We need a Smith machine for the gyms and hotels we supply, so that people can squat, lunge and press alone. It's a mid-priced product, about 300 a year, so cost counts, but it gets used all day by sweaty hands. It has to stand free on floors we can't drill, within 2.55 m wide, 1.5 m deep and 2.5 m high, and weigh under 300 kg without plates. It must come in through a 0.8 x 2 m door and go together on site.

The bar needs at least 1350 mm of travel on a path no more than 10 degrees off plumb, with 1 m clear between the sides. Beginners use it too, so the empty bar should lift with no more than 120 N, but never rise by itself. You must be able to park it without letting go, at heights from 650 mm to 1.55 m in steps of 225 mm or less, and free it by lifting no more than 40 mm. It takes 180 kg of plates and must survive 1.5 times that without yielding. If somebody loses the bar, something adjustable has to catch it, and I'd like a full bar dropped 100 mm to land softly.

Plates are the usual 450 mm ones with 50.4 to 51 mm bores. Give us storage for 250 kg of spares, and pull-up grips in two widths for a 130 kg user. Anything heavy that moves, apart from the bar and its plates, must be covered.

# The design

I size for a little more than the brief asks: 200 kg of plates (300 kg for the 1.5 case), a 150 kg pull-up user and 60 kg on any storage horn. With 33 kg of bar and carriages, and the counterbalance subtracted, each side carries (100 + 16.5) x 9.81 - 122 = about 1.0 kN.

**Two sides and what joins them**

A frame welded in one piece would be about 1.34 x 1.37 m in its smallest face and would not pass the door. So I make two flat welded side frames and bolt a top beam and a rear beam between them. Carried on its back edge, a side is 1.34 m high and about 450 mm thick with its horns on.

Each side is a base rail, a front upright leaning back 7 degrees, and a rear upright leaning forward 6.5 degrees and bent over at the top to meet it. All are 90 x 50 x 3 tube in S355. A 5 mm wall would add nearly 4 kg a metre over the 12.4 m in the two sides, about 48 kg, and break the mass limit. The sides stand 1190 mm apart.

**Making a 33 kg bar feel like 8 kg**

Unbalanced, the bar needs 320 N. A gas spring with 1350 mm of stroke is more than 2.7 m long when extended, so it cannot stand under 2.5 m. I use a 5 mm cable on each side, over two 90 mm pulleys, to a steel weight of 70 x 100 x 220 mm. With its guides each weight is about 12.4 kg, so the bar lifts with (33 - 24.8) x 9.81 = 80 N plus friction. The bar side stays heavier, so the bar cannot rise alone.

Hiding the weight inside the rear upright is tempting, but the horn bolts cross that tube. The weight therefore runs in front of it on two 12 mm stainless rods, under a sheet shroud. A U about 90 mm wide and 220 mm deep cannot be folded in one piece, because the first flank stands in the way of the second bend. I make it from two L-shaped sheets, spot-welded.

The pulleys hang about 2.1 m up, within reach from the pull-up grips. Their bracket alone would leave 25 mm of each bare at its end and 26 mm below, where the cable could draw in a finger. Two trays folded from 1.5 mm sheet therefore close round them, one from either side, held by the pulley bolts. They leave a 9 mm hole for each run of the cable.

**Guiding the bar**

The bar runs on two 30 mm hardened, chromed shafts. Plain bushes would be cheaper. But the cable pulls 117 mm behind the bar, and with bearings 130 mm apart that gives a pair of 110 N forces on each side. At a friction of 0.1 that adds up to 44 N in all, which uses up the 120 N. Sealed ball bushes, 30 x 47 x 68, avoid this. The shafts are too hard to drill, so each stands in sockets and is held by two M8 screws at each end.

Held at its hand marks with 100 kg on each sleeve, the bar slopes about 2.5 degrees at the carriages. Forced into the carriages, that slope would load the ball bushes. Each end therefore turns in a spherical bearing, with a steady bush 41 mm further in. The bush can rise 1.6 mm in its slot, which takes up 2.2 degrees of that, but it cannot fall, so neither end of the bar can run ahead of the other.

The bar is 42CrMo4, bought hardened and tempered to 750 MPa yield. Welding would spoil that, so the hooks sit on hubs fixed by 8 mm spring pins. It is worst off when held close to its middle with 150 kg on each sleeve, 934 mm out: the bending stress is then about 1472 x 934 / 2630 = 523 MPa.

**Parking and catching**

Each hook is two 8 mm arms astride a toothed rack, with a 25 mm pin between them. The user lifts 35 mm and turns the bar 15 degrees, and the pins are behind the teeth. At 37 degrees the hooks lean on a peg, 13 degrees past plumb, and stay open by their own weight. The racks are cut from 10 mm plate with eight notches at 200 mm. A straight 44 degree underside on the teeth would meet a rising pin only 6 degrees off square at the root and could jam it. A hollow of 120 mm radius keeps the angle to 17 degrees or more, so the pin is pushed aside.

The safety stops slide on the same shafts and latch into the same racks. A latch hangs 61 degrees off the shaft, so it pulls the stop forward with 1.8 times the load. At mid-height 1.8 kN would bend the shaft about 35 mm. A forked strut on each stop therefore meets a track on the upright after 2 mm and takes that pull. The fork also keeps the latch facing the rack. With the latch out, the stop sinks onto a spring at the foot of the shaft.

**Grips and spare plates**

Four horns at 60 kg hold only 240 kg, so there are six, 575 mm apart. Plates on the bar pass those on the horns with 130 mm to spare. The pull-up handles are 25 x 4 tube, welded through the top beam. Half of a 150 kg user at mid-grip gives about 115 MPa, and hanging by one hand about 230 MPa.

**Making it at 300 a year**

That volume pays for jigs and a mould for the rubber feet, not for press dies. Tubes are sawn and drilled, the rear uprights and handles bent. Racks, arms and flanges are laser-cut, and round parts turned. Bearing seats are finished after welding. Frame parts are powder-coated; the bar, sleeves, hook hubs and inner hook arms are chromed. Bearings, pulleys, cables, plugs and fasteners are bought.

Assembly starts with the side frames: feet, pulley bracket, weight on its rods, then shroud and horns. The shaft follows, with its carriage, stop and spring already threaded on, then pulleys and cable, and the covers round them. The bar is built up separately with hooks, housings and sleeves. The sides are stood up round it, the housings bolted to the carriages with shims, and the beams bolted in. The racks and the rubber collars go on last, and both cables are set alike.

**Check against the brief**

- Size: met, 2280 x 1340 x 2249 mm. Plates on the lowest horns reach back to 1417 mm.
- Mass: about 271 kg by estimate; to be weighed.
- Door: met, a side of about 0.45 x 1.34 m passes 0.8 x 2 m. Sides, bar and beams then bolt together on site.
- Standing free: met. With one side's horns and one sleeve full, 570 Nm tips it against 271 x 9.81 x 0.695 = 1850 Nm holding it.
- Travel: met, 1508 mm to the unpressed springs, at 7 degrees. The weight clears the rail by about 29 mm at one end and its upper stop by 135 mm at the other.
- Clear width: met, 1106 mm between the hook hubs.
- Lifting force: 80 N plus friction; to be measured. Not rising by itself: met, the bar side is 8 kg heavier.
- Parking: met, 569 to 1760 mm in 200 mm steps, freed by a 35 mm lift. The lowest position needs the stops down on their springs, and the lowest notch serves only the stops, since the bar comes no lower than about 440 mm.
- 1.5 times the plate load: to be tested. The bar has room, at 523 MPa against 750; the hooks, racks, shafts and stops are still to be worked out at that load. A parked full bar pulls the shafts forward by up to 9 mm at mid-height.
- Catching: the stops adjust in 200 mm steps; their strength is to be tested.
- Soft landing from 100 mm: missed. The springs take a full bar let go on them, with 23 mm of travel. Dropped 100 mm it brings about 270 J, and the pair stores about 105 J before going solid. In a notch there is only a 16 mm rubber pad. Larger springs would cost travel. Before release the stops must get springs under their pads that take the whole drop in any notch, without overloading the latches or losing the 569 mm parking position. The model does not have these springs yet.
- Plates: met. The chromed sleeves measure 50.04 mm, which leaves 0.36 mm in the smallest bore.
- Spare plates: 360 kg by rating; to be load-tested.
- Pull-ups: two grip widths; strength to be tested.
- Covers: met for the weights, and the pulleys are closed in too; missed for the carriages and safety stops, which run in the open. Hooks and latches have to reach the racks, which leaves no simple cover for carriages and stops; I ask the buyer whether these may run in the open. If not, covers that let hooks and latches through have to be worked out; the model has none.
- Sweat and all-day use: to be tested.
- Cost: not costed.

design.py (build123d, millimetres) builds the pieces and their assembly, and ends with product, the parts list, where each made piece names the folder of its shop programs. Its other words: bodies: what moves as one, the first standing still; joins: how the copies of a body hold; joints: a tree, each at 0 in the pose drawn; stops: copies that meet at the end of a range; couples: gears, screws, belts and cables; followers: pushed along until they touch; springs: their two ends; cables: drawn only; order: each copy with the way it comes from, and how far; show: about six seconds of the product at work; carries: the load of its use; yearly: how many are made in a year; spec: the ratings, loads, sizes and flows of such a product. Part 1 of 2:

FILE: design.py
"""Counterbalanced Smith machine."""
import math

from build123d import *


def sin(a): return math.sin(math.radians(a))
def cos(a): return math.cos(math.radians(a))
def tan(a): return math.tan(math.radians(a))
def asin(x): return math.degrees(math.asin(x))


# Stock and screw holes
TUBE_W, TUBE_D, WALL, TUBE_R = 90, 50, 3, 5  # frame tube
HEAVY, PLATE, THIN, SHEET = 10, 8, 3, 1.5  # cut edges are broken before coating, and drawn sharp
HOLE_M6, HOLE_M8, HOLE_M10, KEY_HOLE = 6.6, 9, 11, 20
DISTANCE_D, DISTANCE_HOLE = 14, 14.5  # a distance tube on each screw through rubber or plastic
RIVET_HOLE, RIVET_HEAD = 11, 0.6  # blind rivet nut M8
EDGE, FIT, BEAD = 1, 0.15, 6  # chamfer on turned ends; gap a side in a cut hole; room for a weld
LEAD_IN, LEAD_ANGLE = 1.8, 15  # ground on the ends of rods and bar, for the seals and bushes that go over them
PLUG_HEAD, PLUG_DEEP, SET_SCREW_L, THREAD_L = 5, 17, 8, 25
RIBS, RIB_GRIP = (4, 9, 14), 0.05  # a plug's ribs, drawn as the tube has folded them
WASHERS = {"M8 large": (24, 8.4, 2), "M10": (20, 10.5, 2), "M10 penny": (40, 10.5, 1.5)}
WASHER_T, PENNY_T, LARGE_T = (WASHERS[size][2] for size in ("M10", "M10 penny", "M8 large"))

# Side frames
SIDE, SIDES = 640, (-1, 1)  # from the middle to the middle of a side frame
INNER, OUTER = SIDE - TUBE_W / 2, SIDE + TUBE_W / 2
DEPTH = 1340
FOOT_W, FOOT_L, FOOT_H, FOOT_R, FOOT_STEP, FOOT_Y = 110, 125, 25, 25, 5, 70
FOOT_SCREWS, FOOT_WEB = (-35, 35), PLATE + RIVET_HEAD
FEET = (FOOT_Y, DEPTH - FOOT_Y)
DECK = FOOT_H + TUBE_D  # top of the rails
POST_Y, LEAN, POST_L = 105, 7, 2182  # front upright
LEG_Y, RAKE, TOP_Z, BOW_R = 1240, 6.5, 2200, 150  # centre line of the rear upright
SOFFIT = TOP_Z - TUBE_D / 2
WORLD, FLIP = Location(), Rot(180, 0, 0)
GUIDE = Pos(0, POST_Y, DECK) * Rot(-LEAN, 0, 0)  # v behind the front upright, s up along it
REAR = Pos(0, LEG_Y, DECK) * Rot(RAKE, 0, 0)  # w behind the rear upright, t up along it


def guide_y(v, z): return POST_Y + v / cos(LEAN) + (z - DECK) * tan(LEAN)
def rear_y(w, z): return LEG_Y + w / cos(RAKE) - (z - DECK) * tan(RAKE)


# Hook racks
RACK_FRONT, RACK_FOOT, RACK_TOP, RACK_STEP = -20, 380, 2100, 10
SPINE, NOTCH_R, TIP_R, KNEE, TOOTH_R = 43, 28, 7, 48, 25
ROOT, ROOT_R = 120, 120  # a tooth's hollow underside turns a rising hook out
NOTCH_V, TOOTH_V = SPINE + NOTCH_R, SPINE + 2 * NOTCH_R + 2 * TIP_R
NOTCH_PITCH = 200
NOTCHES = [500 + NOTCH_PITCH * k for k in range(8)]
RACK_BOLTS = [520 + 500 * k for k in range(4)]

# Guide rods and buffers
ROD_D, ROD_V = 30, 255  # shafting as sold: skin of 60 HRC, ground h6, chromed
ROD_FOOT, ROD_SPAN = ROD_V * tan(LEAN), (SOFFIT - DECK) / cos(LEAN)
SOCKET_D, SOCKET_L, SOCKET_BOLT = 50, 75, 42
SOCKET_BORE, SOCKET_FLOOR, SOCKET_BOLT_L = 30.1, 20, 16  # two screws in each socket bear on the rod
RAIL_BOLT_L, RAIL_SPACER_D, RAIL_SPACER_L = 65, 18, 49  # the head lies under the rail: a spanner frees the socket with the machine standing
ROD_L = 2070  # stands in the lower socket; the upper one takes up 5 mm of error in the welded frame
BUFFER_D, BUFFER_BORE, BUFFER_L, WASHER_BORE = 56, 31, 16, 30.5
SPRING_D, SPRING_WIRE, SPRING_L, SPRING_GIVE = 46, 7, 80, 23  # 90 N/mm; the give is that when the rated bar is let go on it
SPRING_S = ROD_FOOT + SOCKET_L + BUFFER_L + PLATE

# Hooks and safety latches: two plates astride the rack, with a pin between them
REACH, PIN_D, PIN_L, ARM_X = 195, 25, 24, 568
ARM_OUT = ARM_X + PIN_L + 2 * PLATE
HANG = REACH + NOTCH_R - PIN_D / 2  # from a notch's centre to the pivot that hangs in it
HOOK_HUB, HOOK_TIP, HOOK_LIFT = 27, 17, 35
HUB_D, HUB_NOSE = 38, 15  # both arms of a hook sit on its hub
HUB_L = HUB_NOSE + 2 * PLATE + PIN_L
HUB_WAIST, CROSS_D, CROSS_L, CROSS_X = 44, 8, 40, ARM_X + PLATE + PIN_L / 2  # spring pin ISO 8752, along the bar's neutral axis
LATCH_HUB, LATCH_TIP, LATCH_LIFT = 30, 19, 15
KNOB_L, PIN_BORE = 30, 10.2

# Bar
BAR_D, BAR_L, BAR_V = 30, 2250, 180  # sold hardened and tempered, yield 750 MPa, and never welded
BAR_GROUND, MARK_X, MARK_W, MARK_D = 29.92, 180, 3, 29.7  # f7 once chromed; two rings to place the hands by
HOOK_LEAN = asin((BAR_V - NOTCH_V) / HANG)
BAR_S = NOTCHES[4] - HANG * cos(HOOK_LEAN)
BUSH_BORE, BUSH_D, BUSH_L, PROUD, END_PLAY = 30.04, 38, 30, 1, 1  # sintered bush 30 x 38 x 30, s7 in an H7 seat
BEARING_D, BEARING_L, BALL_D, BALL_L = 47, 18, 40.7, 22  # spherical plain bearing ISO 12240-1, GE 30
BEARING_SEAT, BEARING_DEEP, HOUSING_BORE = 46.98, 22, 37.5  # N7
STEADY_L, STEADY_FLANGE, STEADY_T = 20, 46, 4  # flanged sintered bush 30 x 38 x 20
SLOT_W, SLOT_RISE, SLOT_DEEP = 38.2, 1.6, 18  # the bush can only rise in it: the bar's ends may droop 2 degrees, yet it stays level
THRUST_D, THRUST_T, BAR_PLAY = 60, 6, 1  # the washer also backs the collar
HOUSING_D, HOUSING_L, HOUSING_X = 56, 62, ARM_OUT + BAR_PLAY + STEADY_T
HOUSING_BOLTS, EAR = (-60, 60), 18
FLANGE_X = SIDE - 1.5 * HEAVY - WASHER_T  # none, one or two shim washers a side suit the bar to the frame's width
SLEEVE_D, SLEEVE_X = 50, HOUSING_X + HOUSING_L + THRUST_T + BAR_PLAY / 2 + PROUD  # Olympic plates, bore 50.4 to 51
SLEEVE_L, SLEEVE_BORE = BAR_L / 2 - END_PLAY - PROUD - SLEEVE_X, 34
COLLAR_D, COLLAR_BORE, COLLAR_L = 74, 48, 62  # rubber, stretched on
END_CAP_L, END_CAP_SINK, END_CAP_BORE = 15, 10, 18

# Carriages
CARRIAGE_D, CARRIAGE_L = 60, 210
CARRIAGE_BORE, LINEAR_D, LINEAR_L, LINEAR_SEAT = 40, 47, 68, 74  # ball bush 30 x 47 x 68 in an H7 seat
CLIP_D, CLIP_T, CLIP_SLOT = 49.5, 1.75, 1.85  # DIN 472, 47 x 1.75
CARRIAGE_SEATS = [end * Pos(0, 0, CARRIAGE_L / 2 - LINEAR_SEAT) for end in (WORLD, FLIP)]
PEG_D, PEG_L, PEG_V, PEG_S = 12, 76, 38, 96  # the open hook leans on it, 13 degrees past plumb
HOOK_OPEN = asin((HOOK_HUB + PEG_D / 2) / math.hypot(PEG_V, PEG_S)) - math.degrees(math.atan2(PEG_V, PEG_S)) - asin((HOOK_HUB - HOOK_TIP) / REACH)
BOSS_D, BOSS_L = 24, 40

# Safety stops
LATCH_LEAN = asin((ROD_V - NOTCH_V) / HANG)
PIVOT_S = NOTCHES[0] - HANG * cos(LATCH_LEAN)
SLIDER_D, SLIDER_L, SLIDER_PIVOT, PAD_T = 56, 76, 48, 16
SLIDER_S = PIVOT_S - SLIDER_PIVOT
PIVOT_D, PIVOT_SINK, PIVOT_SEAT, PIVOT_X = 25, 4, 30, ARM_X - END_PLAY / 2
PIVOT_L, PIVOT_NECK = SIDE - SLIDER_D / 2 + PIVOT_SINK - PIVOT_X, ARM_OUT - ARM_X + END_PLAY
SPACER_D, SPACER_BORE = 35, 26
TRACK_X, TRACK_W, TRACK_H, TRACK_FOOT, TRACK_L = 615, 10, 15, 220, 1620  # on the back of the front upright
STRUT_S = SLIDER_L - HEAVY - BEAD  # a strut on the slider takes the latch's pull off the rod, and its fork keeps the latch over the rack
FORK_W, FORK_L, FORK_DEEP, FORK_PLAY, FORK_GAP, STRUT_ROOT = 34, 70, 13, 1, 2, 48

# Shrouds, horns and rear beam
SHROUD_DEPTH, SHROUD_R, SHROUD_TOP, SHROUD_FOOT = 220, 2, 1985, 24
SHROUD_FRONT, SHROUD_HALF, SHROUD_LIP = TUBE_D / 2 - SHROUD_DEPTH, TUBE_W / 2 + SHEET, 22
SHROUD_TOE = [(SHROUD_FRONT + 10, SHROUD_FOOT), (-150, 19), (-135, 28), (TUBE_D / 2, 28)]
SHROUD_BOLTS = (50, 705, 1280, 1965)
HORNS = [420 + 575 * k for k in range(3)]
HORN_L, HORN_WALL, HORN_INSET, HORN_BOLTS, FLANGE_D = 315, 2.5, 4, (-50, 50), 76
HORN_HOLES = [t + up for t in HORNS for up in HORN_BOLTS]
BEAM_BOLTS = [HORN_HOLES[-1] + 150 * k for k in range(3)]  # the lowest also holds the top horn
LEG_HOLES = sorted({*SHROUD_BOLTS, *HORN_HOLES, *BEAM_BOLTS})
BEAM_T, BEAM_H, BEAM_D, BEAM_END = 1860, 80, 40, INNER - SHEET - PLATE
BRACE_W, BRACE_D, BRACE_WALL, BRACE_RUN, VENT = 50, 30, 2, 135, 5
BRACE_HALF = BRACE_RUN * cos(45)
NAME_L, NAME_H, NAME_T, NAME_R, NAME_RIM, NAME_FIELD_R, NAME_SINK, NAME_DROP = 350, 106, 8, 10, 10, 7, 1.5, 19

# Top beam and pull-up handles
TOP_Y, TOP_BOLTS, TOP_PLATE_L, TOP_END = 525, (-75, 75), 210, INNER - PLATE
HANDLE_D, HANDLE_WALL, HANDLE_R, HANDLE_STEM, HANDLE_TAIL = 25, 4, 50, 120, 5
WIDE = dict(x=510, bend=66, length=218, rise=7, turn=-1)  # turned inward
NARROW = dict(x=125, bend=55, length=156, rise=5, turn=1)  # turned outward
GRIP_D, GRIP_BORE, RING_D, RING_L, RING_BORE = 32, 24, 42, 8, 25.5
CAP_D, CAP_L, CAP_BORE, CAP_DEEP, CAP_DISH = 42, 26, 25.2, 18, 24

# Counterbalance
PULLEY_D, PULLEY_R, PULLEY_W, CABLE_D = 90, 40, 26, 5
CABLE_V, CABLE_W = ROD_V + CARRIAGE_D / 2 + BOSS_D / 2, -150
BRACKET_T, BRACKET_H, BRACKET_END, BRACKET_AXLE = 2, 70, 20, 51
BRACKET_SCREWS = (-25, 25)
BRACKET_Z = SOFFIT - RIVET_HEAD
PULLEY_Z = BRACKET_Z - BRACKET_AXLE
PULLEYS = (guide_y(CABLE_V + PULLEY_R, PULLEY_Z), rear_y(CABLE_W - PULLEY_R, PULLEY_Z))
BRACKET_Y, BRACKET_L = sum(PULLEYS) / 2, PULLEYS[1] - PULLEYS[0] + 2 * BRACKET_END
COVER_R, COVER_GAP, COVER_SLOT, COVER_RELIEF = 52, 0.5, CABLE_D + 4, 5  # its walls run 5 mm clear of the pulleys and of the rod's socket
WEIGHT_W, WEIGHT_D, WEIGHT_L, WEIGHT_T, WEIGHT_SCREWS = 70, 100, 220, 865, (-20, 20)  # 12 kg, hung by its front screw
WEIGHT_AT = CABLE_W - WEIGHT_SCREWS[0]
RUNNER_D, RUNNER_L, RUNNER_HOLE, RUNNER_W, RUNNER_X, GUIDE_D = 12, 2000, 12.5, -62, 20, 135  # each weight runs on two rods
LID_W, LID_H, LID_T, LID_L, LID_HOLE = 86, 40, 4, 164, 24  # the weight's upper stop, which also holds the rods
LID_AT = -(TUBE_D + LID_L) / 2
BUMP_D, BUMP_TIP, BUMP_H, BUMP_STUD, BUMP_PLATE = 40, 33.6, 25, 23, 2  # rubber stop on the weight
STUD_L, STUD_TOP, STUD_IN = 55, 40, 20  # cable terminal
BUMPER_W, BUMPER_L, BUMPER_T = 25, 180, 6  # meets the hook's tip however it is turned

LOW = (Align.CENTER, Align.CENTER, Align.MIN)
HIGH = (Align.CENTER, Align.CENTER, Align.MAX)


def box_section(w, h, wall=WALL, r=TUBE_R):
    with BuildSketch(mode=Mode.PRIVATE) as section:
        RectangleRounded(w, h, r)
        RectangleRounded(w - 2 * wall, h - 2 * wall, r - wall, mode=Mode.SUBTRACT)
    return section.sketch


def l_section(start, corner, depth, t, r):
    """A folded sheet: its back runs along y = 0 from x = start to the corner, its flank along +y."""
    with BuildSketch(mode=Mode.PRIVATE) as section:
        inner = corner - math.copysign(t, corner)
        outline = [(start, 0), (corner, 0), (corner, depth), (inner, depth), (inner, t), (start, t)]
        Polygon(*(outline if corner > start else outline[::-1]), align=None)
        for at, radius in [((corner, 0), r + t), ((inner, t), r)]:
            fillet(section.vertices().sort_by_distance(at)[0], radius)
    return section.sketch


def ring(d, bore, length, edge=0):
    """A length of tube or bar along z, its outer edges chamfered."""
    with BuildPart(mode=Mode.PRIVATE) as part:
        Cylinder(d / 2, length, align=LOW)
        if edge:
            chamfer(part.edges().filter_by(GeomType.CIRCLE), edge)
        if bore:
            Hole(bore / 2)
    return part.part


def cross(places):
    """Locations for holes along x, at (y, z)."""
    return [Pos(0, y, z) * Rot(0, 90, 0) for y, z in places]


def blind(d, depth):
    """A drilled hole down from z = 0, with the drill's point."""
    with BuildPart(mode=Mode.PRIVATE) as hole:
        with BuildSketch(Plane.XZ):
            Polygon((0, 0), (0, -depth - d / 2 / tan(59)), (d / 2, -depth), (d / 2, 0), align=None)
        revolve(axis=Axis.Z)
    return hole.part


def tapped(d, pitch):
    """A blind thread down from z = 0, drilled four pitches deeper."""
    with BuildPart(mode=Mode.PRIVATE) as hole:
        Cylinder(d / 2, THREAD_L, align=HIGH)
        add(blind(d - pitch, THREAD_L + 4 * pitch))
    return hole.part


def shaft(d, length):
    """A length of bar along z, with a lead-in at each end."""
    with BuildPart(mode=Mode.PRIVATE) as part:
        with BuildSketch(Plane.XZ):
            tip = d / 2 - LEAD_IN * tan(LEAD_ANGLE)
            Polygon((0, 0), (tip, 0), (d / 2, LEAD_IN), (d / 2, length - LEAD_IN), (tip, length), (0, length), align=None)
        revolve(axis=Axis.Z)
    return part.part


# ---- Side frames
def make_rail():
    with BuildPart() as rail:
        with BuildSketch(Plane.XZ.offset(-PLUG_HEAD)):
            add(box_section(TUBE_W, TUBE_D))
        extrude(amount=2 * PLUG_HEAD - DEPTH)
        with Locations((0, guide_y(ROD_V, DECK), 0)):  # the socket's bolt and its spacer go in from below
            Hole(HOLE_M10 / 2)
            Cylinder(KEY_HOLE / 2, TUBE_D, align=HIGH, mode=Mode.SUBTRACT)
        with Locations(*[(0, y + off, 0) for y in FEET for off in FOOT_SCREWS]):
            Cylinder(RIVET_HOLE / 2, TUBE_D, align=HIGH, mode=Mode.SUBTRACT)
        with Locations(*[Pos(side * RUNNER_X, rear_y(RUNNER_W, DECK), TUBE_D / 2) * Rot(RAKE, 0, 0) for side in SIDES]):  # for the weight's rods
            Cylinder(RUNNER_HOLE / 2, TUBE_D, mode=Mode.SUBTRACT)
    return rail.part


def make_front_upright():
    with BuildPart() as post:
        with BuildSketch(Plane.XY.offset(POST_L)):
            add(box_section(TUBE_W, TUBE_D))
        extrude(amount=-POST_L - TUBE_D)
        split(bisect_by=Plane.XY.rotated((LEAN, 0, 0)))
        with Locations(*cross((0, s) for s in RACK_BOLTS)):
            Hole(HOLE_M10 / 2)
    return post.part


def make_rear_upright():
    with BuildPart() as leg:
        with BuildLine(Plane.YZ) as path:
            FilletPolyline((guide_y(0, TOP_Z), TOP_Z), (rear_y(0, TOP_Z), TOP_Z), (rear_y(0, FOOT_H), FOOT_H), radius=BOW_R)
        with BuildSketch(Plane.XZ.offset(-guide_y(0, TOP_Z))):
            with Locations((0, TOP_Z)):
                add(box_section(TUBE_W, TUBE_D))
        sweep(path=path.line)
        split(bisect_by=Plane.XY.offset(DECK))
        split(bisect_by=Plane(GUIDE * Pos(0, TUBE_D / 2, 0) * Rot(-90, 0, 0)))
        with Locations(*[REAR * at for at in cross((0, t) for t in LEG_HOLES)], *cross((TOP_Y + y, TOP_Z) for y in TOP_BOLTS)):
            Hole(HOLE_M10 / 2)
        with Locations((0, guide_y(ROD_V, SOFFIT), TOP_Z)):  # the socket's screw goes in from above
            Cylinder(HOLE_M10 / 2, TUBE_D * 2, mode=Mode.SUBTRACT)
            Cylinder(KEY_HOLE / 2, TUBE_D, align=LOW, mode=Mode.SUBTRACT)
        with Locations(*[(0, BRACKET_Y + y, TOP_Z) for y in BRACKET_SCREWS]):
            Cylinder(RIVET_HOLE / 2, TUBE_D, align=HIGH, mode=Mode.SUBTRACT)
    return leg.part


def make_cheek_plate():
    half = TUBE_D / 2
    ends = [(REAR * Pos(0, w, SHROUD_TOP + 1)).position for w in (half, -half)]
    with BuildPart() as cheek:
        with BuildSketch(Plane.YZ):
            with BuildLine():
                edges = [FilletPolyline((guide_y(half + WALL + 1, TOP_Z + w), TOP_Z + w), (rear_y(w, TOP_Z + w), TOP_Z + w), (end.Y, end.Z), radius=BOW_R + w)
                         for w, end in zip((half, -half), ends)]
                for end in (0, 1):
                    Line(edges[0] @ end, edges[1] @ end)
            make_face()
            with Locations(*[(TOP_Y + y, TOP_Z) for y in TOP_BOLTS]):
                Circle(HOLE_M10 / 2, mode=Mode.SUBTRACT)
        extrude(amount=THIN / 2, both=True)
    return cheek.part


def make_foot():
    with BuildPart() as foot:
        with BuildSketch():
            RectangleRounded(FOOT_W, FOOT_L, FOOT_R)
        extrude(amount=FOOT_H - FOOT_STEP)
        fillet(foot.edges().filter_by(Plane.XY), 3)
        with BuildSketch(Plane.XY.offset(FOOT_H - FOOT_STEP)):
            RectangleRounded(TUBE_W - 2 * TUBE_R, FOOT_L - FOOT_R, FOOT_R / 2)
        extrude(amount=FOOT_STEP)
        with BuildSketch():  # cored out from below
            with GridLocations(0.6 * FOOT_W, FOOT_L / 3, 2, 2):
                RectangleRounded(FOOT_W / 5, FOOT_L / 4, 6)
        extrude(amount=FOOT_H / 2, taper=2, mode=Mode.SUBTRACT)
        with Locations(*[Pos(0, y) * FLIP for y in FOOT_SCREWS]):
            CounterBoreHole(DISTANCE_HOLE / 2, 13, FOOT_H - FOOT_WEB)
    return foot.part


def make_distance_tube():
    return ring(DISTANCE_D, HOLE_M8, PLATE)


def make_bumper():
    with BuildPart() as bumper:
        Box(BUMPER_W, BUMPER_T, BUMPER_L)
    return bumper.part


def make_rack():
    with BuildPart() as rack:
        with BuildSketch(Plane.YZ):
            with BuildLine():
                for s in NOTCHES:
                    root = [(RACK_FRONT, RACK_FOOT), (SPINE + TOOTH_R, RACK_FOOT)] if s == NOTCHES[0] else [(SPINE, s - NOTCH_PITCH), (SPINE, s - ROOT)]
                    FilletPolyline(*root, (TOOTH_V, s - KNEE), (TOOTH_V, s), radius=(TOOTH_R if s == NOTCHES[0] else ROOT_R, TOOTH_R))
                    CenterArc((TOOTH_V - TIP_R, s), TIP_R, 0, 180)
                    CenterArc((NOTCH_V, s), NOTCH_R, 180, 180)
                Polyline((SPINE, NOTCHES[-1]), (SPINE, RACK_TOP - RACK_STEP), (TUBE_D / 2, RACK_TOP - RACK_STEP), (TUBE_D / 2, RACK_TOP),
                         (RACK_FRONT, RACK_TOP), (RACK_FRONT, RACK_FOOT))
            make_face()
            with Locations(*[(0, s) for s in RACK_BOLTS]):
                Circle(HOLE_M10 / 2, mode=Mode.SUBTRACT)
        extrude(amount=HEAVY / 2, both=True)
    return rack.part


def shroud_sheet(start, corner, inset):
    with BuildPart() as shroud:
        with BuildSketch():
            with Locations((0, SHROUD_FRONT + inset)):
                add(l_section(start, corner, SHROUD_DEPTH - inset, SHEET, SHROUD_R))
        extrude(amount=SHROUD_TOP)
        with BuildSketch(Plane.YZ):  # the lower edge clears the rail and the weld
            Polygon((TUBE_D / 2, 0), *SHROUD_TOE[::-1], (SHROUD_FRONT, SHROUD_FOOT), (SHROUD_FRONT, 0), align=None)
            with Locations(*[(0, t) for t in LEG_HOLES]):
                Circle(HOLE_M10 / 2)
        extrude(amount=TUBE_W, both=True, mode=Mode.SUBTRACT)
    return shroud.part


def make_shroud():  # front and one flank; too deep a U for the brake
    return shroud_sheet(-SHROUD_HALF, SHROUD_HALF, 0)


def make_shroud_flank():  # its lip is spot-welded behind the front
    return shroud_sheet(SHROUD_LIP - SHROUD_HALF, -SHROUD_HALF, SHEET)


# ---- Horns
def flange(bore, bolts, t):
    """A round plate with two ears."""
    with BuildPart() as plate:
        with BuildSketch(Plane.YZ) as outline:
            RectangleRounded(2 * EAR + 4, 2 * (bolts[1] + EAR), 5)
            Circle(FLANGE_D / 2)
            fillet(outline.vertices().filter_by(lambda v: abs(v.Y) < FLANGE_D / 2), 5)
            Circle(bore / 2 + FIT, mode=Mode.SUBTRACT)
            with Locations(*[(0, up) for up in bolts]):
                Circle(HOLE_M10 / 2, mode=Mode.SUBTRACT)
        extrude(amount=t / 2, both=True)
    return plate.part


def make_horn_flange():
    return flange(SLEEVE_D, HORN_BOLTS, PLATE)


def make_horn():
    return ring(SLEEVE_D, SLEEVE_D - 2 * HORN_WALL, HORN_L)


def make_collar():
    return ring(COLLAR_D, COLLAR_BORE, COLLAR_L)


# ---- Beams and handles
def make_rear_beam():
    with BuildPart() as beam:
        with BuildSketch(Plane.YZ):
            add(box_section(BEAM_D, BEAM_H))
        extrude(amount=BEAM_END, both=True)
        with Locations(*[(x * (BEAM_END - BRACE_RUN), 0, 0) for x in SIDES]):  # vents into the braces
            Cylinder(VENT / 2, BEAM_H, align=HIGH, mode=Mode.SUBTRACT)
    return beam.part

def make_brace():
    with BuildPart() as brace:
        with BuildSketch(Plane.YZ):
            add(box_section(BRACE_D, BRACE_W, BRACE_WALL, 2 * BRACE_WALL))
        extrude(amount=BRACE_HALF + BRACE_W, both=True)
        for x in SIDES:
            split(bisect_by=Plane((x * BRACE_HALF, 0, 0), z_dir=(-x, 0, -1)))
    return brace.part


def make_rear_plate():
    with BuildPart() as plate:
        with BuildSketch(Plane.YZ):
            with Locations((0, BEAM_BOLTS[1])):
                RectangleRounded(TUBE_D, BEAM_BOLTS[2] - BEAM_BOLTS[0] + TUBE_D, 4)
            with Locations(*[(0, t) for t in (*BEAM_BOLTS, BEAM_T)]):  # the one in the beam vents it
                Circle(HOLE_M10 / 2, mode=Mode.SUBTRACT)
        extrude(amount=PLATE / 2, both=True)
    return plate.part

def make_nameplate():
    with BuildPart() as plate:
        with BuildSketch():
            RectangleRounded(NAME_L, NAME_H, NAME_R)
        extrude(amount=NAME_T)
        with BuildSketch(Plane.XY.offset(NAME_T)):
            RectangleRounded(NAME_L - 2 * NAME_RIM, NAME_H - 2 * NAME_RIM, NAME_FIELD_R)
        extrude(amount=-NAME_SINK, mode=Mode.SUBTRACT)
    return plate.part


def make_top_beam():
    with BuildPart() as beam:
        with BuildSketch(Plane.YZ):
            add(box_section(TUBE_W, TUBE_D))
        extrude(amount=TOP_END, both=True)
        with Locations(*[Pos(x * handle["x"]) * Rot(90, 0, 0) for x in SIDES for handle in (WIDE, NARROW)]):
            Hole(HANDLE_D / 2 + FIT)
    return beam.part


def make_top_plate():
    with BuildPart() as plate:
        with BuildSketch(Plane.YZ):
            RectangleRounded(TOP_PLATE_L, TUBE_D, 4)
            with Locations(*[(y, 0) for y in (*TOP_BOLTS, 0)]):  # the one in the beam vents it
                Circle(HOLE_M10 / 2, mode=Mode.SUBTRACT)
        extrude(amount=PLATE / 2, both=True)
    return plate.part


def handle_tip(handle, back=0):
    """A place on the handle's last straight, its z pointing outward."""
    return Pos(0, 0, HANDLE_STEM) * Rot(0, handle["bend"], 0) * Pos(0, 0, handle["length"] - back)


def bent_tube(handle, d, bore, start, back):
    with BuildPart() as tube:
        with BuildLine() as path:
            FilletPolyline((0, 0, start), (0, 0, HANDLE_STEM), handle_tip(handle, back).position, radius=HANDLE_R)
        with BuildSketch(Plane.XY.offset(start)):
            Circle(d / 2)
            Circle(bore / 2, mode=Mode.SUBTRACT)
        sweep(path=path.line)
    return tube.part


def make_handle(handle):
    return bent_tube(handle, HANDLE_D, HANDLE_D - 2 * HANDLE_WALL, -TUBE_W - HANDLE_TAIL, 0)


def make_grip(handle):
    return bent_tube(handle, GRIP_D, GRIP_BORE, RING_L, CAP_DEEP)


def make_grip_ring():
    return ring(RING_D, RING_BORE, RING_L, EDGE)


def make_grip_cap():
    with BuildPart() as cap:
        add(ring(CAP_D, 0, CAP_L, 2 * EDGE))
        Cylinder(CAP_BORE / 2, CAP_DEEP, align=LOW, mode=Mode.SUBTRACT)
        with Locations((0, 0, CAP_L)):
            Cylinder(CAP_DISH / 2, EDGE, align=HIGH, mode=Mode.SUBTRACT)
        with Locations(*cross([(0, CAP_DEEP / 2)])):  # M5
            Cylinder(2.5, CAP_D, align=LOW, mode=Mode.SUBTRACT)
    return cap.part


# ---- Guide rods
def make_rod():
    return shaft(ROD_D, ROD_L)


def make_socket():
    with BuildPart() as socket:
        with Locations((0, 0, -SOCKET_FLOOR)):
            add(ring(SOCKET_D, 0, SOCKET_L + SOCKET_FLOOR, EDGE))
        split(bisect_by=Plane.XY.rotated((LEAN, 0, 0)))
        with Locations((0, 0, SOCKET_FLOOR)):
            Cylinder(SOCKET_BORE / 2, SOCKET_L, align=LOW, mode=Mode.SUBTRACT)
        with Locations(*cross([(0, SOCKET_BOLT)])):  # M8
            Hole(4)
        with Locations(Rot(LEAN, 0, 0)):  # M10, square to the seat
            Cylinder(5, 2 * SOCKET_BOLT, mode=Mode.SUBTRACT)
    return socket.part


def make_rail_spacer():
    return ring(RAIL_SPACER_D, HOLE_M10, RAIL_SPACER_L)


def make_buffer():
    return ring(BUFFER_D, BUFFER_BORE, BUFFER_L)


def make_spring():
    return ring(SPRING_D, SPRING_D - 2 * SPRING_WIRE, SPRING_L)


def make_spring_cap():
    return ring(BUFFER_D, WASHER_BORE, PLATE)


# ---- Carriages
def make_carriage_tube():
    with BuildPart() as tube:
        with Locations((0, 0, -CARRIAGE_L / 2)):
            add(ring(CARRIAGE_D, CARRIAGE_BORE, CARRIAGE_L, EDGE))
        with Locations(*CARRIAGE_SEATS):
            Cylinder(LINEAR_D / 2, LINEAR_SEAT, align=LOW, mode=Mode.SUBTRACT)
            with Locations((0, 0, LINEAR_L)):
                Cylinder(CLIP_D / 2, CLIP_SLOT, align=LOW, mode=Mode.SUBTRACT)
    return tube.part


def make_carriage_lug():
    back, half = ROD_V - CARRIAGE_D / 2 - BAR_V, CARRIAGE_L / 2 - 2 * EDGE
    with BuildPart() as lug:
        with BuildSketch(Plane.YZ) as outline:
            ear = HOUSING_BOLTS[1] + EAR
            Polygon((back, -half), (back, half), (-EAR / 2, half), (-EAR, ear), (-EAR, -ear), align=None)
            SlotCenterPoint((-EAR, 0), (0, 0), HOUSING_D + 2 * BEAD, mode=Mode.SUBTRACT)
            fillet(outline.vertices().filter_by_position(Axis.X, -EAR - 1, -1), 5)
            with Locations(*[(0, s) for s in HOUSING_BOLTS]):
                Circle(HOLE_M10 / 2, mode=Mode.SUBTRACT)
            with Locations((PEG_V + PEG_D / 2, PEG_S + PEG_D / 2)):  # the peg lies in the corner, against the tube
                RectangleRounded(2 * (PEG_D + FIT), 2 * (PEG_D + FIT), PEG_D / 2 + FIT, mode=Mode.SUBTRACT)
        extrude(amount=HEAVY / 2, both=True)
    return lug.part


def make_stop_peg():
    return ring(PEG_D, 0, PEG_L)


def make_cable_boss():
    return ring(BOSS_D, HOLE_M8, BOSS_L, EDGE)


def make_housing():
    with BuildPart() as housing:
        add(ring(HOUSING_D, HOUSING_BORE, HOUSING_L, EDGE))
        with Locations((0, 0, HOUSING_L)):
            Cylinder(BEARING_SEAT / 2, BEARING_DEEP, align=HIGH, mode=Mode.SUBTRACT)
        with BuildSketch():
            with Locations((SLOT_RISE / 2, 0)):
                SlotCenterToCenter(SLOT_RISE, SLOT_W)
        extrude(amount=SLOT_DEEP, mode=Mode.SUBTRACT)
    return housing.part


def make_housing_flange():
    return flange(HOUSING_D, HOUSING_BOLTS, HEAVY)


def make_thrust_washer():
    return ring(THRUST_D, WASHER_BORE, THRUST_T)


# ---- Bar, hooks and safety stops
def make_bar():
    with BuildPart() as bar:
        with Locations((0, 0, -BAR_L / 2)):
            add(shaft(BAR_GROUND, BAR_L))
        with Locations(*[Pos(0, 0, side * CROSS_X) * Rot(90, 0, 0) for side in SIDES]):
            Hole(CROSS_D / 2)
        with Locations(*[(0, 0, side * MARK_X - MARK_W / 2) for side in SIDES]):
            add(ring(BAR_D, MARK_D, MARK_W), mode=Mode.SUBTRACT)
        with Locations(*[end * Pos(0, 0, BAR_L / 2) for end in (WORLD, FLIP)]):  # M10
            add(tapped(10, 1.5), mode=Mode.SUBTRACT)
    return bar.part


def make_sleeve():
    with BuildPart() as sleeve:
        add(ring(SLEEVE_D, SLEEVE_BORE, SLEEVE_L, EDGE))
        with Locations((0, 0, 0), (0, 0, SLEEVE_L - BUSH_L + PROUD)):
            Cylinder(BUSH_D / 2, BUSH_L - PROUD, align=LOW, mode=Mode.SUBTRACT)
    return sleeve.part


def make_end_cap():
    with BuildPart() as cap:
        add(ring(SLEEVE_D, 0, END_CAP_L, EDGE))
        with Locations((0, 0, END_CAP_L)):
            CounterBoreHole(HOLE_M10 / 2, END_CAP_BORE / 2, END_CAP_SINK)
    return cap.part


def link(hub, tip, bore):
    """A tapered arm from its pivot up to its pin."""
    slope = asin((hub - tip) / REACH)
    with BuildPart() as arm:
        with BuildSketch(Plane.YZ):
            with BuildLine():
                low = CenterArc((0, 0), hub, 180 - slope, 180 + 2 * slope)
                high = CenterArc((0, REACH), tip, slope, 180 - 2 * slope)
                Line(low @ 1, high @ 0)
                Line(high @ 1, low @ 0)
            make_face()
            Circle(bore / 2, mode=Mode.SUBTRACT)
            with Locations((0, REACH)):
                Circle(HOLE_M10 / 2, mode=Mode.SUBTRACT)
        extrude(amount=PLATE / 2, both=True)
    return arm.part


def make_hook_hub():
    with BuildPart() as hub:
        add(ring(HUB_D, 0, HUB_L, EDGE))
        with Locations((0, 0, HUB_NOSE + PLATE + PIN_L / 2)):
            Cylinder(HUB_WAIST / 2, PIN_L)
            Cylinder(CROSS_D / 2, 2 * HUB_WAIST, rotation=(90, 0, 0), mode=Mode.SUBTRACT)
        Hole(BAR_D / 2)
    return hub.part


def make_hook_arm():
    return link(HOOK_HUB, HOOK_TIP, HUB_D + 2 * FIT)


def make_latch_plate():
    return link(LATCH_HUB, LATCH_TIP, PIVOT_D + 2 * FIT)


def make_pin():
    return ring(PIN_D, PIN_BORE, PIN_L, EDGE / 2)


def make_latch_knob():
    return ring(PIN_D, PIN_BORE, KNOB_L, EDGE)


def make_latch_spacer():
    return ring(SPACER_D, SPACER_BORE, PIN_L)


def make_slider():
    with BuildPart() as slider:
        add(ring(SLIDER_D, BUSH_D, SLIDER_L, EDGE))
        with Locations(Pos(SLIDER_D / 2 - PIVOT_SINK, 0, SLIDER_PIVOT) * Rot(0, 90, 0)):  # the pivot's seat
            Cylinder(PIVOT_SEAT / 2 + FIT, SLIDER_D, align=LOW, mode=Mode.SUBTRACT)
    return slider.part


def make_pivot():
    with BuildPart() as pivot:
        Cylinder(PIVOT_SEAT / 2, PIVOT_L - PIVOT_NECK, align=LOW)
        Cylinder(PIVOT_D / 2, PIVOT_L, align=LOW)
        ends = pivot.edges().sort_by(Axis.Z)
        chamfer([ends[0], ends[-1]], EDGE / 2)
        with Locations((0, 0, PIVOT_L)):
            add(tapped(10, 1.5), mode=Mode.SUBTRACT)
    return pivot.part


def make_stop_pad():
    return ring(BUFFER_D, BUFFER_BORE, PAD_T)


def make_stop_strut():  # below the rack, the latch rests on its fork
    x, floor = TRACK_X - SIDE, TUBE_D / 2 + TRACK_H + FORK_GAP - ROD_V
    tip, half = floor - FORK_DEEP, FORK_W / 2
    with BuildPart() as strut:
        with BuildSketch() as outline:
            Polygon((x - half, tip), (x + half, tip), (STRUT_ROOT / 2, -SLIDER_D), (STRUT_ROOT / 2, 0), (-STRUT_ROOT / 2, 0),
                    (-SLIDER_D / 2, tip + FORK_L), (x - half, tip + FORK_L), align=None)
            fillet(outline.vertices().filter_by_position(Axis.Y, tip - 1, tip + FORK_L + 1), 4)
            Circle(SLIDER_D / 2 + FIT, mode=Mode.SUBTRACT)
            with Locations((x, tip)):
                RectangleRounded(TRACK_W + 2 * FORK_PLAY, 2 * FORK_DEEP, FORK_PLAY, mode=Mode.SUBTRACT)
        extrude(amount=HEAVY)
    return strut.part


def make_stop_track():
    with BuildPart() as track:
        Box(TRACK_W, TRACK_H, TRACK_L, align=LOW)
    return track.part


# ---- Counterbalance
def make_pulley_bracket():
    with BuildPart() as bracket:
        with BuildSketch():
            add(l_section(0, PULLEY_W / 2 + BRACKET_T, BRACKET_H, BRACKET_T, BRACKET_T))
            mirror(about=Plane.YZ)
        extrude(amount=BRACKET_L / 2, both=True)
        fillet(bracket.edges().filter_by(Axis.X).group_by(Axis.Y)[-1], 12)
        with Locations(*cross((BRACKET_AXLE, y - BRACKET_Y) for y in PULLEYS)):
            Hole(HOLE_M10 / 2)
        with Locations(*[Pos(0, 0, y) * Rot(90, 0, 0) for y in BRACKET_SCREWS]):
            Hole(HOLE_M8 / 2)
    return bracket.part


def cover_y(r, z):
    """Half the length of a pulley cover, r out from the axles and z above them."""
    return (PULLEYS[1] - PULLEYS[0]) / 2 + r / cos(LEAN) - z * tan(LEAN)


def cover_block(inset):
    """The outside of a pulley cover, or the room in it."""
    low, high = inset - COVER_R, BRACKET_AXLE - 1 + inset
    with BuildPart(mode=Mode.PRIVATE) as block:
        with BuildSketch(Plane.YZ.offset(COVER_GAP - inset)):
            Polygon(*[(side * cover_y(COVER_R - inset, z), z) for side, z in ((-1, low), (1, low), (1, high), (-1, high))], align=None)
        extrude(amount=PULLEY_W / 2 + BRACKET_T + SHEET - COVER_GAP)
        fillet(block.faces().sort_by(Axis.X)[-1].edges().sort_by(Axis.Z)[:-1], SHROUD_R + SHEET - inset)
    return block.part


def make_pulley_cover():  # a folded tray; the same piece, turned about, closes the other side
    with BuildPart() as cover:
        add(cover_block(0))
        add(cover_block(SHEET), mode=Mode.SUBTRACT)
        with Locations(*cross((y - BRACKET_Y, 0) for y in PULLEYS)):
            Hole(HOLE_M10 / 2)
        with Locations(*cross((side * cover_y(COVER_R, -COVER_R), -COVER_R) for side in SIDES)):  # corners cut out for folding
            Hole(COVER_RELIEF)
        with Locations(*[(0, side * cover_y(PULLEY_R, -COVER_R), -COVER_R) for side in SIDES]):  # half a hole for the cable
            Cylinder(COVER_SLOT / 2, 4 * SHEET, mode=Mode.SUBTRACT)
    return cover.part


def make_weight():
    with BuildPart() as weight:
        Box(WEIGHT_W, WEIGHT_D, WEIGHT_L, align=LOW)
        with Locations(*[Pos(0, w) * end for w in WEIGHT_SCREWS for end in (Pos(0, 0, WEIGHT_L), FLIP)]):
            add(tapped(8, 1.25), mode=Mode.SUBTRACT)
    return weight.part


def make_weight_guide():
    with BuildPart() as guide:
        with BuildSketch():
            with Locations((0, (GUIDE_D - WEIGHT_D) / 2)):
                RectangleRounded(WEIGHT_W, GUIDE_D, 8)
            with Locations(*[(0, w) for w in WEIGHT_SCREWS]):
                Circle(DISTANCE_HOLE / 2, mode=Mode.SUBTRACT)
            with Locations(*[(side * RUNNER_X, RUNNER_W - WEIGHT_AT) for side in SIDES]):
                Circle(RUNNER_HOLE / 2, mode=Mode.SUBTRACT)
        extrude(amount=PLATE)
    return guide.part


def make_weight_rod():  # hangs from the weight stop, its foot loose in the rail
    with BuildPart() as rod:
        Cylinder(RUNNER_D / 2, RUNNER_L, align=HIGH)
        add(tapped(6, 1), mode=Mode.SUBTRACT)
    return rod.part


def make_weight_stop():
    with BuildPart() as lid:
        with BuildSketch():
            add(l_section(0, LID_W / 2, LID_H, LID_T, LID_T))
            mirror(about=Plane.YZ)
        extrude(amount=LID_L / 2, both=True)
        with Locations(*[Pos(side * RUNNER_X, 0, RUNNER_W - LID_AT) * Rot(90, 0, 0) for side in SIDES]):
            Hole(HOLE_M6 / 2)
        with Locations(Pos(0, 0, CABLE_W - LID_AT) * Rot(90, 0, 0)):
            Hole(LID_HOLE / 2)
    return lid.part


# ---- Bought parts
def make_pulley_hub():  # bearing and spacers as one
    with BuildPart() as hub:
        Cylinder(8, PULLEY_W)
        Cylinder(15, 9)
        Hole(5.1)
    return hub.part


def make_pulley_wheel():
    with BuildPart() as wheel:
        with BuildSketch(Plane.XZ):
            Polygon((8.2, 0), (PULLEY_D / 2, 0), (PULLEY_D / 2, 11), (35, 11), (33, 4), (22, 4), (20, 11), (8.2, 11), align=None)
            mirror(about=Plane.XZ)
            SlotCenterPoint((PULLEY_D / 2, 0), (PULLEY_R + 1, 0), CABLE_D + 2, mode=Mode.SUBTRACT)
            Rectangle(30.2, 9.2, mode=Mode.SUBTRACT)
        revolve(axis=Axis.Z)
    return wheel.part


def make_terminal():
    with BuildPart() as stud:
        with BuildSketch():
            RegularPolygon(6.5, 6, major_radius=False, rotation=0)
        extrude(amount=6)
        Cylinder(4.5, STUD_TOP, align=LOW)
        Cylinder(4, STUD_L, align=HIGH)
    return stud.part


def make_linear_bush():  # its balls run on the rod without play
    return ring(LINEAR_D, BUSH_BORE, LINEAR_L, 0.9)


def make_spherical_bearing():  # outer ring, liner and seals as one
    with BuildPart() as outer:
        with Locations((0, 0, -BEARING_L / 2)):
            add(ring(BEARING_D, 0, BEARING_L, 0.6))
        Sphere(BALL_D / 2 + 0.03, mode=Mode.SUBTRACT)
    return outer.part


def make_inner_ring():
    with BuildPart() as ball:
        Sphere(BALL_D / 2)
        Cylinder(BALL_D, BALL_L, mode=Mode.INTERSECT)
        Hole(BAR_D / 2)
    return ball.part


def make_steady_bush():
    with BuildPart() as bush:
        with Locations((0, 0, STEADY_T)):
            Cylinder(BUSH_D / 2, STEADY_L, align=HIGH)
        Cylinder(STEADY_FLANGE / 2, STEADY_T, align=LOW)
        Hole(BAR_D / 2)
        rims = bush.edges().filter_by(GeomType.CIRCLE).group_by(Axis.Z)
        chamfer(rims[0] + rims[-1], 0.6)
    return bush.part


def make_spring_pin():  # drawn as driven in
    with BuildPart() as pin:
        Cylinder(CROSS_D / 2, CROSS_L, align=HIGH)
        chamfer(pin.edges().filter_by(GeomType.CIRCLE), 1.8, 0.75)
        Hole(CROSS_D / 2 - 1.5)
        Box(0.96, CROSS_D, CROSS_L, align=(Align.CENTER, Align.MAX, Align.MAX), mode=Mode.SUBTRACT)
    return pin.part


def make_bump_stud():
    with BuildPart() as stud:
        Cylinder(4, BUMP_STUD, align=LOW)
        chamfer(stud.edges().group_by(Axis.Z)[-1], 0.8)
        Cylinder(BUMP_D / 2 - 1, BUMP_PLATE, align=HIGH)
    return stud.part


def make_bump_stop():
    with BuildPart() as rubber:
        Cone(BUMP_TIP / 2, BUMP_D / 2, BUMP_H, align=HIGH)
        fillet(rubber.edges().group_by(Axis.Z)[0], 2.4)
        Cylinder(BUMP_D / 2 - 1, BUMP_PLATE, align=HIGH, mode=Mode.SUBTRACT)
    return rubber.part


def make_circlip():
    with BuildPart() as clip:
        with BuildSketch():
            Circle(CLIP_D / 2)
            with Locations((0, -0.6)):
                Circle(CLIP_D / 2 - 3.7, mode=Mode.SUBTRACT)
            Rectangle(7, CLIP_D, align=(Align.CENTER, Align.MAX), mode=Mode.SUBTRACT)
        extrude(amount=CLIP_T)
    return clip.part


def make_bush():  # drawn as pressed in
    return ring(BUSH_D, BUSH_BORE, BUSH_L, 0.6)


def make_plug(w, h, wall, r):
    """A ribbed tube plug; round if r is None."""
    with BuildPart() as plug:
        for inset, z, height, mode in [(0, 0, PLUG_HEAD, Mode.ADD), (wall + 1.2, 0, -PLUG_DEEP, Mode.ADD), *[(wall - RIB_GRIP, -z, -1, Mode.ADD) for z in RIBS],
                                       (wall + 2.8, 0, -PLUG_DEEP, Mode.SUBTRACT)]:
            with BuildSketch(Plane.XY.offset(z)):
                RectangleRounded(w - 2 * inset, h - 2 * inset, max(r - inset, 0.5)) if r else Circle(w / 2 - inset)
            extrude(amount=height, mode=mode)
        fillet(plug.faces().sort_by(Axis.Z)[-1].edges(), 2)
    return plug.part


def make_rivet_nut():  # drawn before it is set
    with BuildPart() as nut:
        Cylinder(6, RIVET_HEAD, align=LOW)
        Cylinder(5.45, 16.4, align=HIGH)
        Hole(4)
        Cylinder(4.5, 16.8, mode=Mode.SUBTRACT)
    return nut.part

def hexagon(flats, height):
    with BuildPart(mode=Mode.PRIVATE) as part:
        with BuildSketch():
            RegularPolygon(flats / 2, 6, major_radius=False)
        extrude(amount=height)
        add(ring(flats * 1.16, 0, height, flats * 0.08), mode=Mode.INTERSECT)
    return part.part


def make_bolt(d, length):  # ISO 4017
    with BuildPart() as bolt:
        add(hexagon(*{8: (13, 5.3), 10: (16, 6.4)}[d]))
        Cylinder(d / 2, length, align=HIGH)
    return bolt.part


def make_nut(d, locking=True):  # ISO 7040, or ISO 4032
    flats, height, collar = {8: (13, 6.8, 9.2), 10: (16, 8.4, 11.4)}[d]
    with BuildPart() as nut:
        add(hexagon(flats, height))
        if locking:
            Cylinder(flats * 0.45, collar, align=LOW)
        Hole(d / 2)
    return nut.part


def socket_head(d, length, head, height, round_off, key):
    with BuildPart() as screw:
        Cylinder(d / 2, length, align=HIGH)
        if height:
            Cylinder(head / 2, height, align=LOW)
            fillet(screw.edges().sort_by(Axis.Z)[-1], round_off)
        with BuildSketch(Plane.XY.offset(height)):
            RegularPolygon(key / 2, 6, major_radius=False)
        extrude(amount=-0.4 * d, mode=Mode.SUBTRACT)
    return screw.part


def make_button_screw(d, length):  # ISO 7380
    return socket_head(d, length, 1.75 * d, 0.55 * d, 0.47 * d, {6: 4, 8: 5, 10: 6}[d])


def make_cap_screw():  # ISO 4762 M10 x 20
    return socket_head(10, 20, 16, 10, 1, 8)


def make_set_screw():  # ISO 4026 M5 x 8
    return socket_head(5, SET_SCREW_L, 0, 0, 0, 2.5)


def make_washer(size):
    return ring(*WASHERS[size])


# ---- Places. Each list runs through the left side, then the right.
def upright(frame, x, *places):
    """Copies that stand as they are drawn."""
    return [frame * Pos(side * x, y, z) for side in SIDES for y, z in places]


def outward(frame, x, *places, way=1):
    """Copies whose z points away from the middle of the machine, or with way = -1 toward it."""
    return [frame * Pos(side * x, y, z) * Rot(0, 90 * side * way, 0) for side in SIDES for y, z in places]


def on(frame, *places):
    """The same places in a frame on each side."""
    return [at * place for at in frame for place in places]


BAR = GUIDE * Pos(0, BAR_V, BAR_S)
HOOK = BAR * Rot(HOOK_LEAN, 0, 0)
LATCH = GUIDE * Pos(0, ROD_V, PIVOT_S) * Rot(LATCH_LEAN, 0, 0)
RODS = upright(GUIDE, SIDE, (ROD_V, 0))
SOCKETS = on(RODS, Pos(0, 0, ROD_FOOT), Pos(0, 0, ROD_FOOT + ROD_SPAN) * FLIP)
SEATS = on(RODS, *[Pos(0, 0, BAR_S) * seat for seat in CARRIAGE_SEATS])

WEIGHTS = upright(REAR, SIDE, (WEIGHT_AT, WEIGHT_T))
WEIGHT_FEET = on(WEIGHTS, *[Pos(0, w) * FLIP for w in WEIGHT_SCREWS])
WEIGHT_EYES, WEIGHT_BUMPS = (on(WEIGHTS, Pos(0, w, WEIGHT_L)) for w in WEIGHT_SCREWS)
RUNNERS = on(upright(REAR, SIDE, (RUNNER_W, SHROUD_TOP - LID_T)), *[Pos(side * RUNNER_X) for side in SIDES])
HOUSINGS = [at * Rot(0, 0, turn) for at, turn in zip(outward(BAR, HOUSING_X, (0, 0)), (0, 180))]
BEARINGS = on(HOUSINGS, Pos(0, 0, HOUSING_L - BEARING_DEEP + BEARING_L / 2))
STUDS = upright(GUIDE, SIDE, (CABLE_V, BAR_S + BOSS_L / 2)) + on(WEIGHT_EYES, Pos(0, 0, STUD_L - STUD_IN))
AXLES = [(y, PULLEY_Z) for y in PULLEYS]
HORN_X, HORN_AT = OUTER + SHEET, [(0, t) for t in HORNS]
FOOT_AT = on(upright(WORLD, SIDE, *[(y + off, FOOT_H) for y in FEET for off in FOOT_SCREWS]), FLIP)
RAIL_AT = on(upright(WORLD, SIDE, (guide_y(ROD_V, DECK), DECK - WALL)), FLIP)
BRACKET_AT = on(upright(WORLD, SIDE, *[(BRACKET_Y + y, SOFFIT) for y in BRACKET_SCREWS]), FLIP)
BEAM = REAR * Pos(0, 0, BEAM_T)
HANDLES = {name: [Pos(side * h["x"], TOP_Y - TUBE_W / 2, TOP_Z) * Rot(90, 0, 0) * Rot(0, 0, 90 - side * h["turn"] * (90 - h["rise"])) for side in SIDES]
           for name, h in (("Wide", WIDE), ("Narrow", NARROW))}
ROOTS = HANDLES["Wide"] + HANDLES["Narrow"]
CAPS = on(HANDLES["Wide"], handle_tip(WIDE, CAP_DEEP)) + on(HANDLES["Narrow"], handle_tip(NARROW, CAP_DEEP))
HOOK_TOP = (SOFFIT - BUMPER_T - HOOK_TIP - (BAR * Rot(HOOK_OPEN, 0, 0) * Pos(0, 0, REACH)).position.Z) / cos(LEAN)  # the bar's rise to the bumpers
BUMPER_Y = guide_y((SPINE + PIN_D / 2 + BAR_V - REACH * sin(HOOK_OPEN)) / 2, SOFFIT - BUMPER_T - HOOK_TIP)  # the middle of the hook's swing

# M10 through bolts with two washers and a lock nut, drawn to 25 Nm across the frame's tubes: frame, x under the head's and the nut's washer, places, length
THROUGH = {
    "Shroud bolt": (REAR, HORN_X, INNER - SHEET, [(0, t) for t in SHROUD_BOLTS], 110),
    "Horn bolt": (REAR, HORN_X + PLATE, INNER - SHEET, [(0, t) for t in HORN_HOLES[:-1]], 120),
    "Long bolt": (REAR, HORN_X + PLATE, BEAM_END, [(0, BEAM_BOLTS[0])], 130),
    "Rear beam bolt": (REAR, HORN_X, BEAM_END, [(0, t) for t in BEAM_BOLTS[1:]], 120),
    "Rack bolt": (GUIDE, INNER - HEAVY, OUTER, [(0, s) for s in RACK_BOLTS], 120),
    "Pulley bolt": (WORLD, SIDE + PULLEY_W / 2 + BRACKET_T + SHEET, SIDE - PULLEY_W / 2 - BRACKET_T - SHEET, AXLES, 55),
    "Housing bolt": (BAR, FLANGE_X, SIDE + HEAVY / 2, [(0, s) for s in HOUSING_BOLTS], 40),
    "Hook bolt": (HOOK, ARM_X, ARM_OUT, [(0, REACH)], 60),
    "Latch bolt": (LATCH, ARM_X, ARM_OUT + KNOB_L, [(0, REACH)], 90),
    "Top beam bolt": (WORLD, OUTER + THIN, TOP_END, [(TOP_Y + y, TOP_Z) for y in TOP_BOLTS], 120),  # on penny washers
}
BUTTON_HEADS = ("Housing bolt", "Hook bolt", "Latch bolt")  # near the hands


def through(name, end, lift):
    """The places of a bolt's heads (end 0) or nuts (end 1)."""
    frame, *faces, places, _ = THROUGH[name]
    way = 1 if faces[end] > faces[1 - end] else -1
    return outward(frame, faces[end] + way * lift, *places, way=way)


if __name__ == "__main__":
    def bolts(name, washer=WASHER_T):
        length = THROUGH[name][-1]
        return copies(make_button_screw(10, length) if name in BUTTON_HEADS else make_bolt(10, length), through(name, 0, washer))

    def copies(piece, places):
        return [place * piece for place in places]

    assembly = Compound(children=[
        *copies(make_rail(), upright(WORLD, SIDE, (0, DECK - TUBE_D / 2))),  # Rail
        *copies(make_front_upright(), upright(GUIDE, SIDE, (0, 0))),  # Front upright
        *copies(make_rear_upright(), upright(WORLD, SIDE, (0, 0))),  # Rear upright
        *copies(make_cheek_plate(), upright(WORLD, OUTER + THIN / 2, (0, 0))),  # Cheek plate
        *copies(make_foot(), upright(WORLD, SIDE, *[(y, 0) for y in FEET])),  # Foot
        *copies(make_distance_tube(), on(FOOT_AT, Pos(0, 0, RIVET_HEAD)) + WEIGHT_FEET + WEIGHT_EYES + WEIGHT_BUMPS),  # Distance tube
        *copies(make_bumper(), on(upright(WORLD, INNER + TUBE_R + BUMPER_W / 2, (BUMPER_Y, SOFFIT - BUMPER_T / 2)), Rot(90, 0, 0))),  # Bumper
        *copies(make_rack(), upright(GUIDE, INNER - HEAVY / 2, (0, 0))),  # Rack
        *copies(make_shroud(), upright(REAR, SIDE, (0, 0))),  # Shroud
        *copies(make_shroud_flank(), upright(REAR, SIDE, (0, 0))),  # Shroud flank
        *copies(make_horn_flange(), upright(REAR, HORN_X + PLATE / 2, *HORN_AT)),  # Horn flange
        *copies(make_horn(), outward(REAR, HORN_X + HORN_INSET, *HORN_AT)),  # Horn
        *copies(make_collar(), outward(REAR, HORN_X + PLATE, *HORN_AT) + outward(BAR, SLEEVE_X, (0, 0))),  # Collar
        BEAM * make_rear_beam(),  # Rear beam-1
        *copies(make_brace(), [BEAM * Pos(side * (BEAM_END - BRACE_RUN / 2), 0, -(BEAM_H + BRACE_RUN) / 2) * Rot(0, side * 45, 0) for side in SIDES]),  # Brace
        *copies(make_rear_plate(), upright(REAR, BEAM_END + PLATE / 2, (0, 0))),  # Rear plate
        BEAM * Pos(0, -BEAM_D / 2, -NAME_DROP) * Rot(90, 0, 0) * make_nameplate(),  # Nameplate-1
        Pos(0, TOP_Y, TOP_Z) * make_top_beam(),  # Top beam-1
        *copies(make_top_plate(), upright(WORLD, TOP_END + PLATE / 2, (TOP_Y, TOP_Z))),  # Top plate
        *copies(make_handle(WIDE), HANDLES["Wide"]),  # Wide handle
        *copies(make_handle(NARROW), HANDLES["Narrow"]),  # Narrow handle
        *copies(make_grip(WIDE), HANDLES["Wide"]),  # Wide grip
        *copies(make_grip(NARROW), HANDLES["Narrow"]),  # Narrow grip
        *copies(make_grip_ring(), ROOTS),  # Grip ring
        *copies(make_grip_cap(), CAPS),  # Grip cap
        *copies(make_rod(), on(SOCKETS[::2], Pos(0, 0, SOCKET_FLOOR))),  # Guide rod
        *copies(make_socket(), SOCKETS),  # Socket
        *copies(make_rail_spacer(), RAIL_AT),  # Rail spacer
        *copies(make_buffer(), on(RODS, Pos(0, 0, ROD_FOOT + SOCKET_L))),  # Buffer
        *copies(make_spring(), on(RODS, Pos(0, 0, SPRING_S))),  # Spring
        *copies(make_spring_cap(), on(RODS, Pos(0, 0, SPRING_S + SPRING_L)) + on(RODS, Pos(0, 0, SPRING_S - PLATE))),  # Spring cap
        *copies(make_carriage_tube(), on(RODS, Pos(0, 0, BAR_S))),  # Carriage tube
        *copies(make_carriage_lug(), upright(BAR, SIDE, (0, 0))),  # Carriage lug
        *copies(make_stop_peg(), outward(BAR, SIDE + HEAVY / 2, (PEG_V, PEG_S), way=-1)),  # Stop peg
        *copies(make_cable_boss(), upright(GUIDE, SIDE, (CABLE_V, BAR_S - BOSS_L / 2))),  # Cable boss
        *copies(make_housing(), HOUSINGS),  # Housing
        *copies(make_thrust_washer(), on(HOUSINGS, Pos(0, 0, HOUSING_L))),  # Thrust washer
        *copies(make_housing_flange(), upright(BAR, FLANGE_X + HEAVY / 2, (0, 0))),  # Housing flange
        HOOK * Rot(0, 90, 0) * make_bar(),  # Bar-1
        *copies(make_sleeve(), outward(BAR, SLEEVE_X, (0, 0))),  # Sleeve
        *copies(make_end_cap(), outward(BAR, BAR_L / 2, (0, 0))),  # End cap
        *copies(make_hook_hub(), outward(HOOK, ARM_X - HUB_NOSE, (0, 0))),  # Hook hub
        *copies(make_hook_arm(), upright(HOOK, ARM_X + PLATE / 2, (0, 0))),  # Inner hook arm
        *copies(make_hook_arm(), upright(HOOK, ARM_OUT - PLATE / 2, (0, 0))),  # Outer hook arm
        *copies(make_pin(), outward(HOOK, ARM_X + PLATE, (0, REACH)) + outward(LATCH, ARM_X + PLATE, (0, REACH))),  # Pin
        *copies(make_latch_plate(), upright(LATCH, ARM_X + PLATE / 2, (0, 0)) + upright(LATCH, ARM_OUT - PLATE / 2, (0, 0))),  # Latch plate
        *copies(make_latch_spacer(), outward(LATCH, ARM_X + PLATE, (0, 0))),  # Latch spacer
        *copies(make_latch_knob(), outward(LATCH, ARM_OUT, (0, REACH))),  # Latch knob
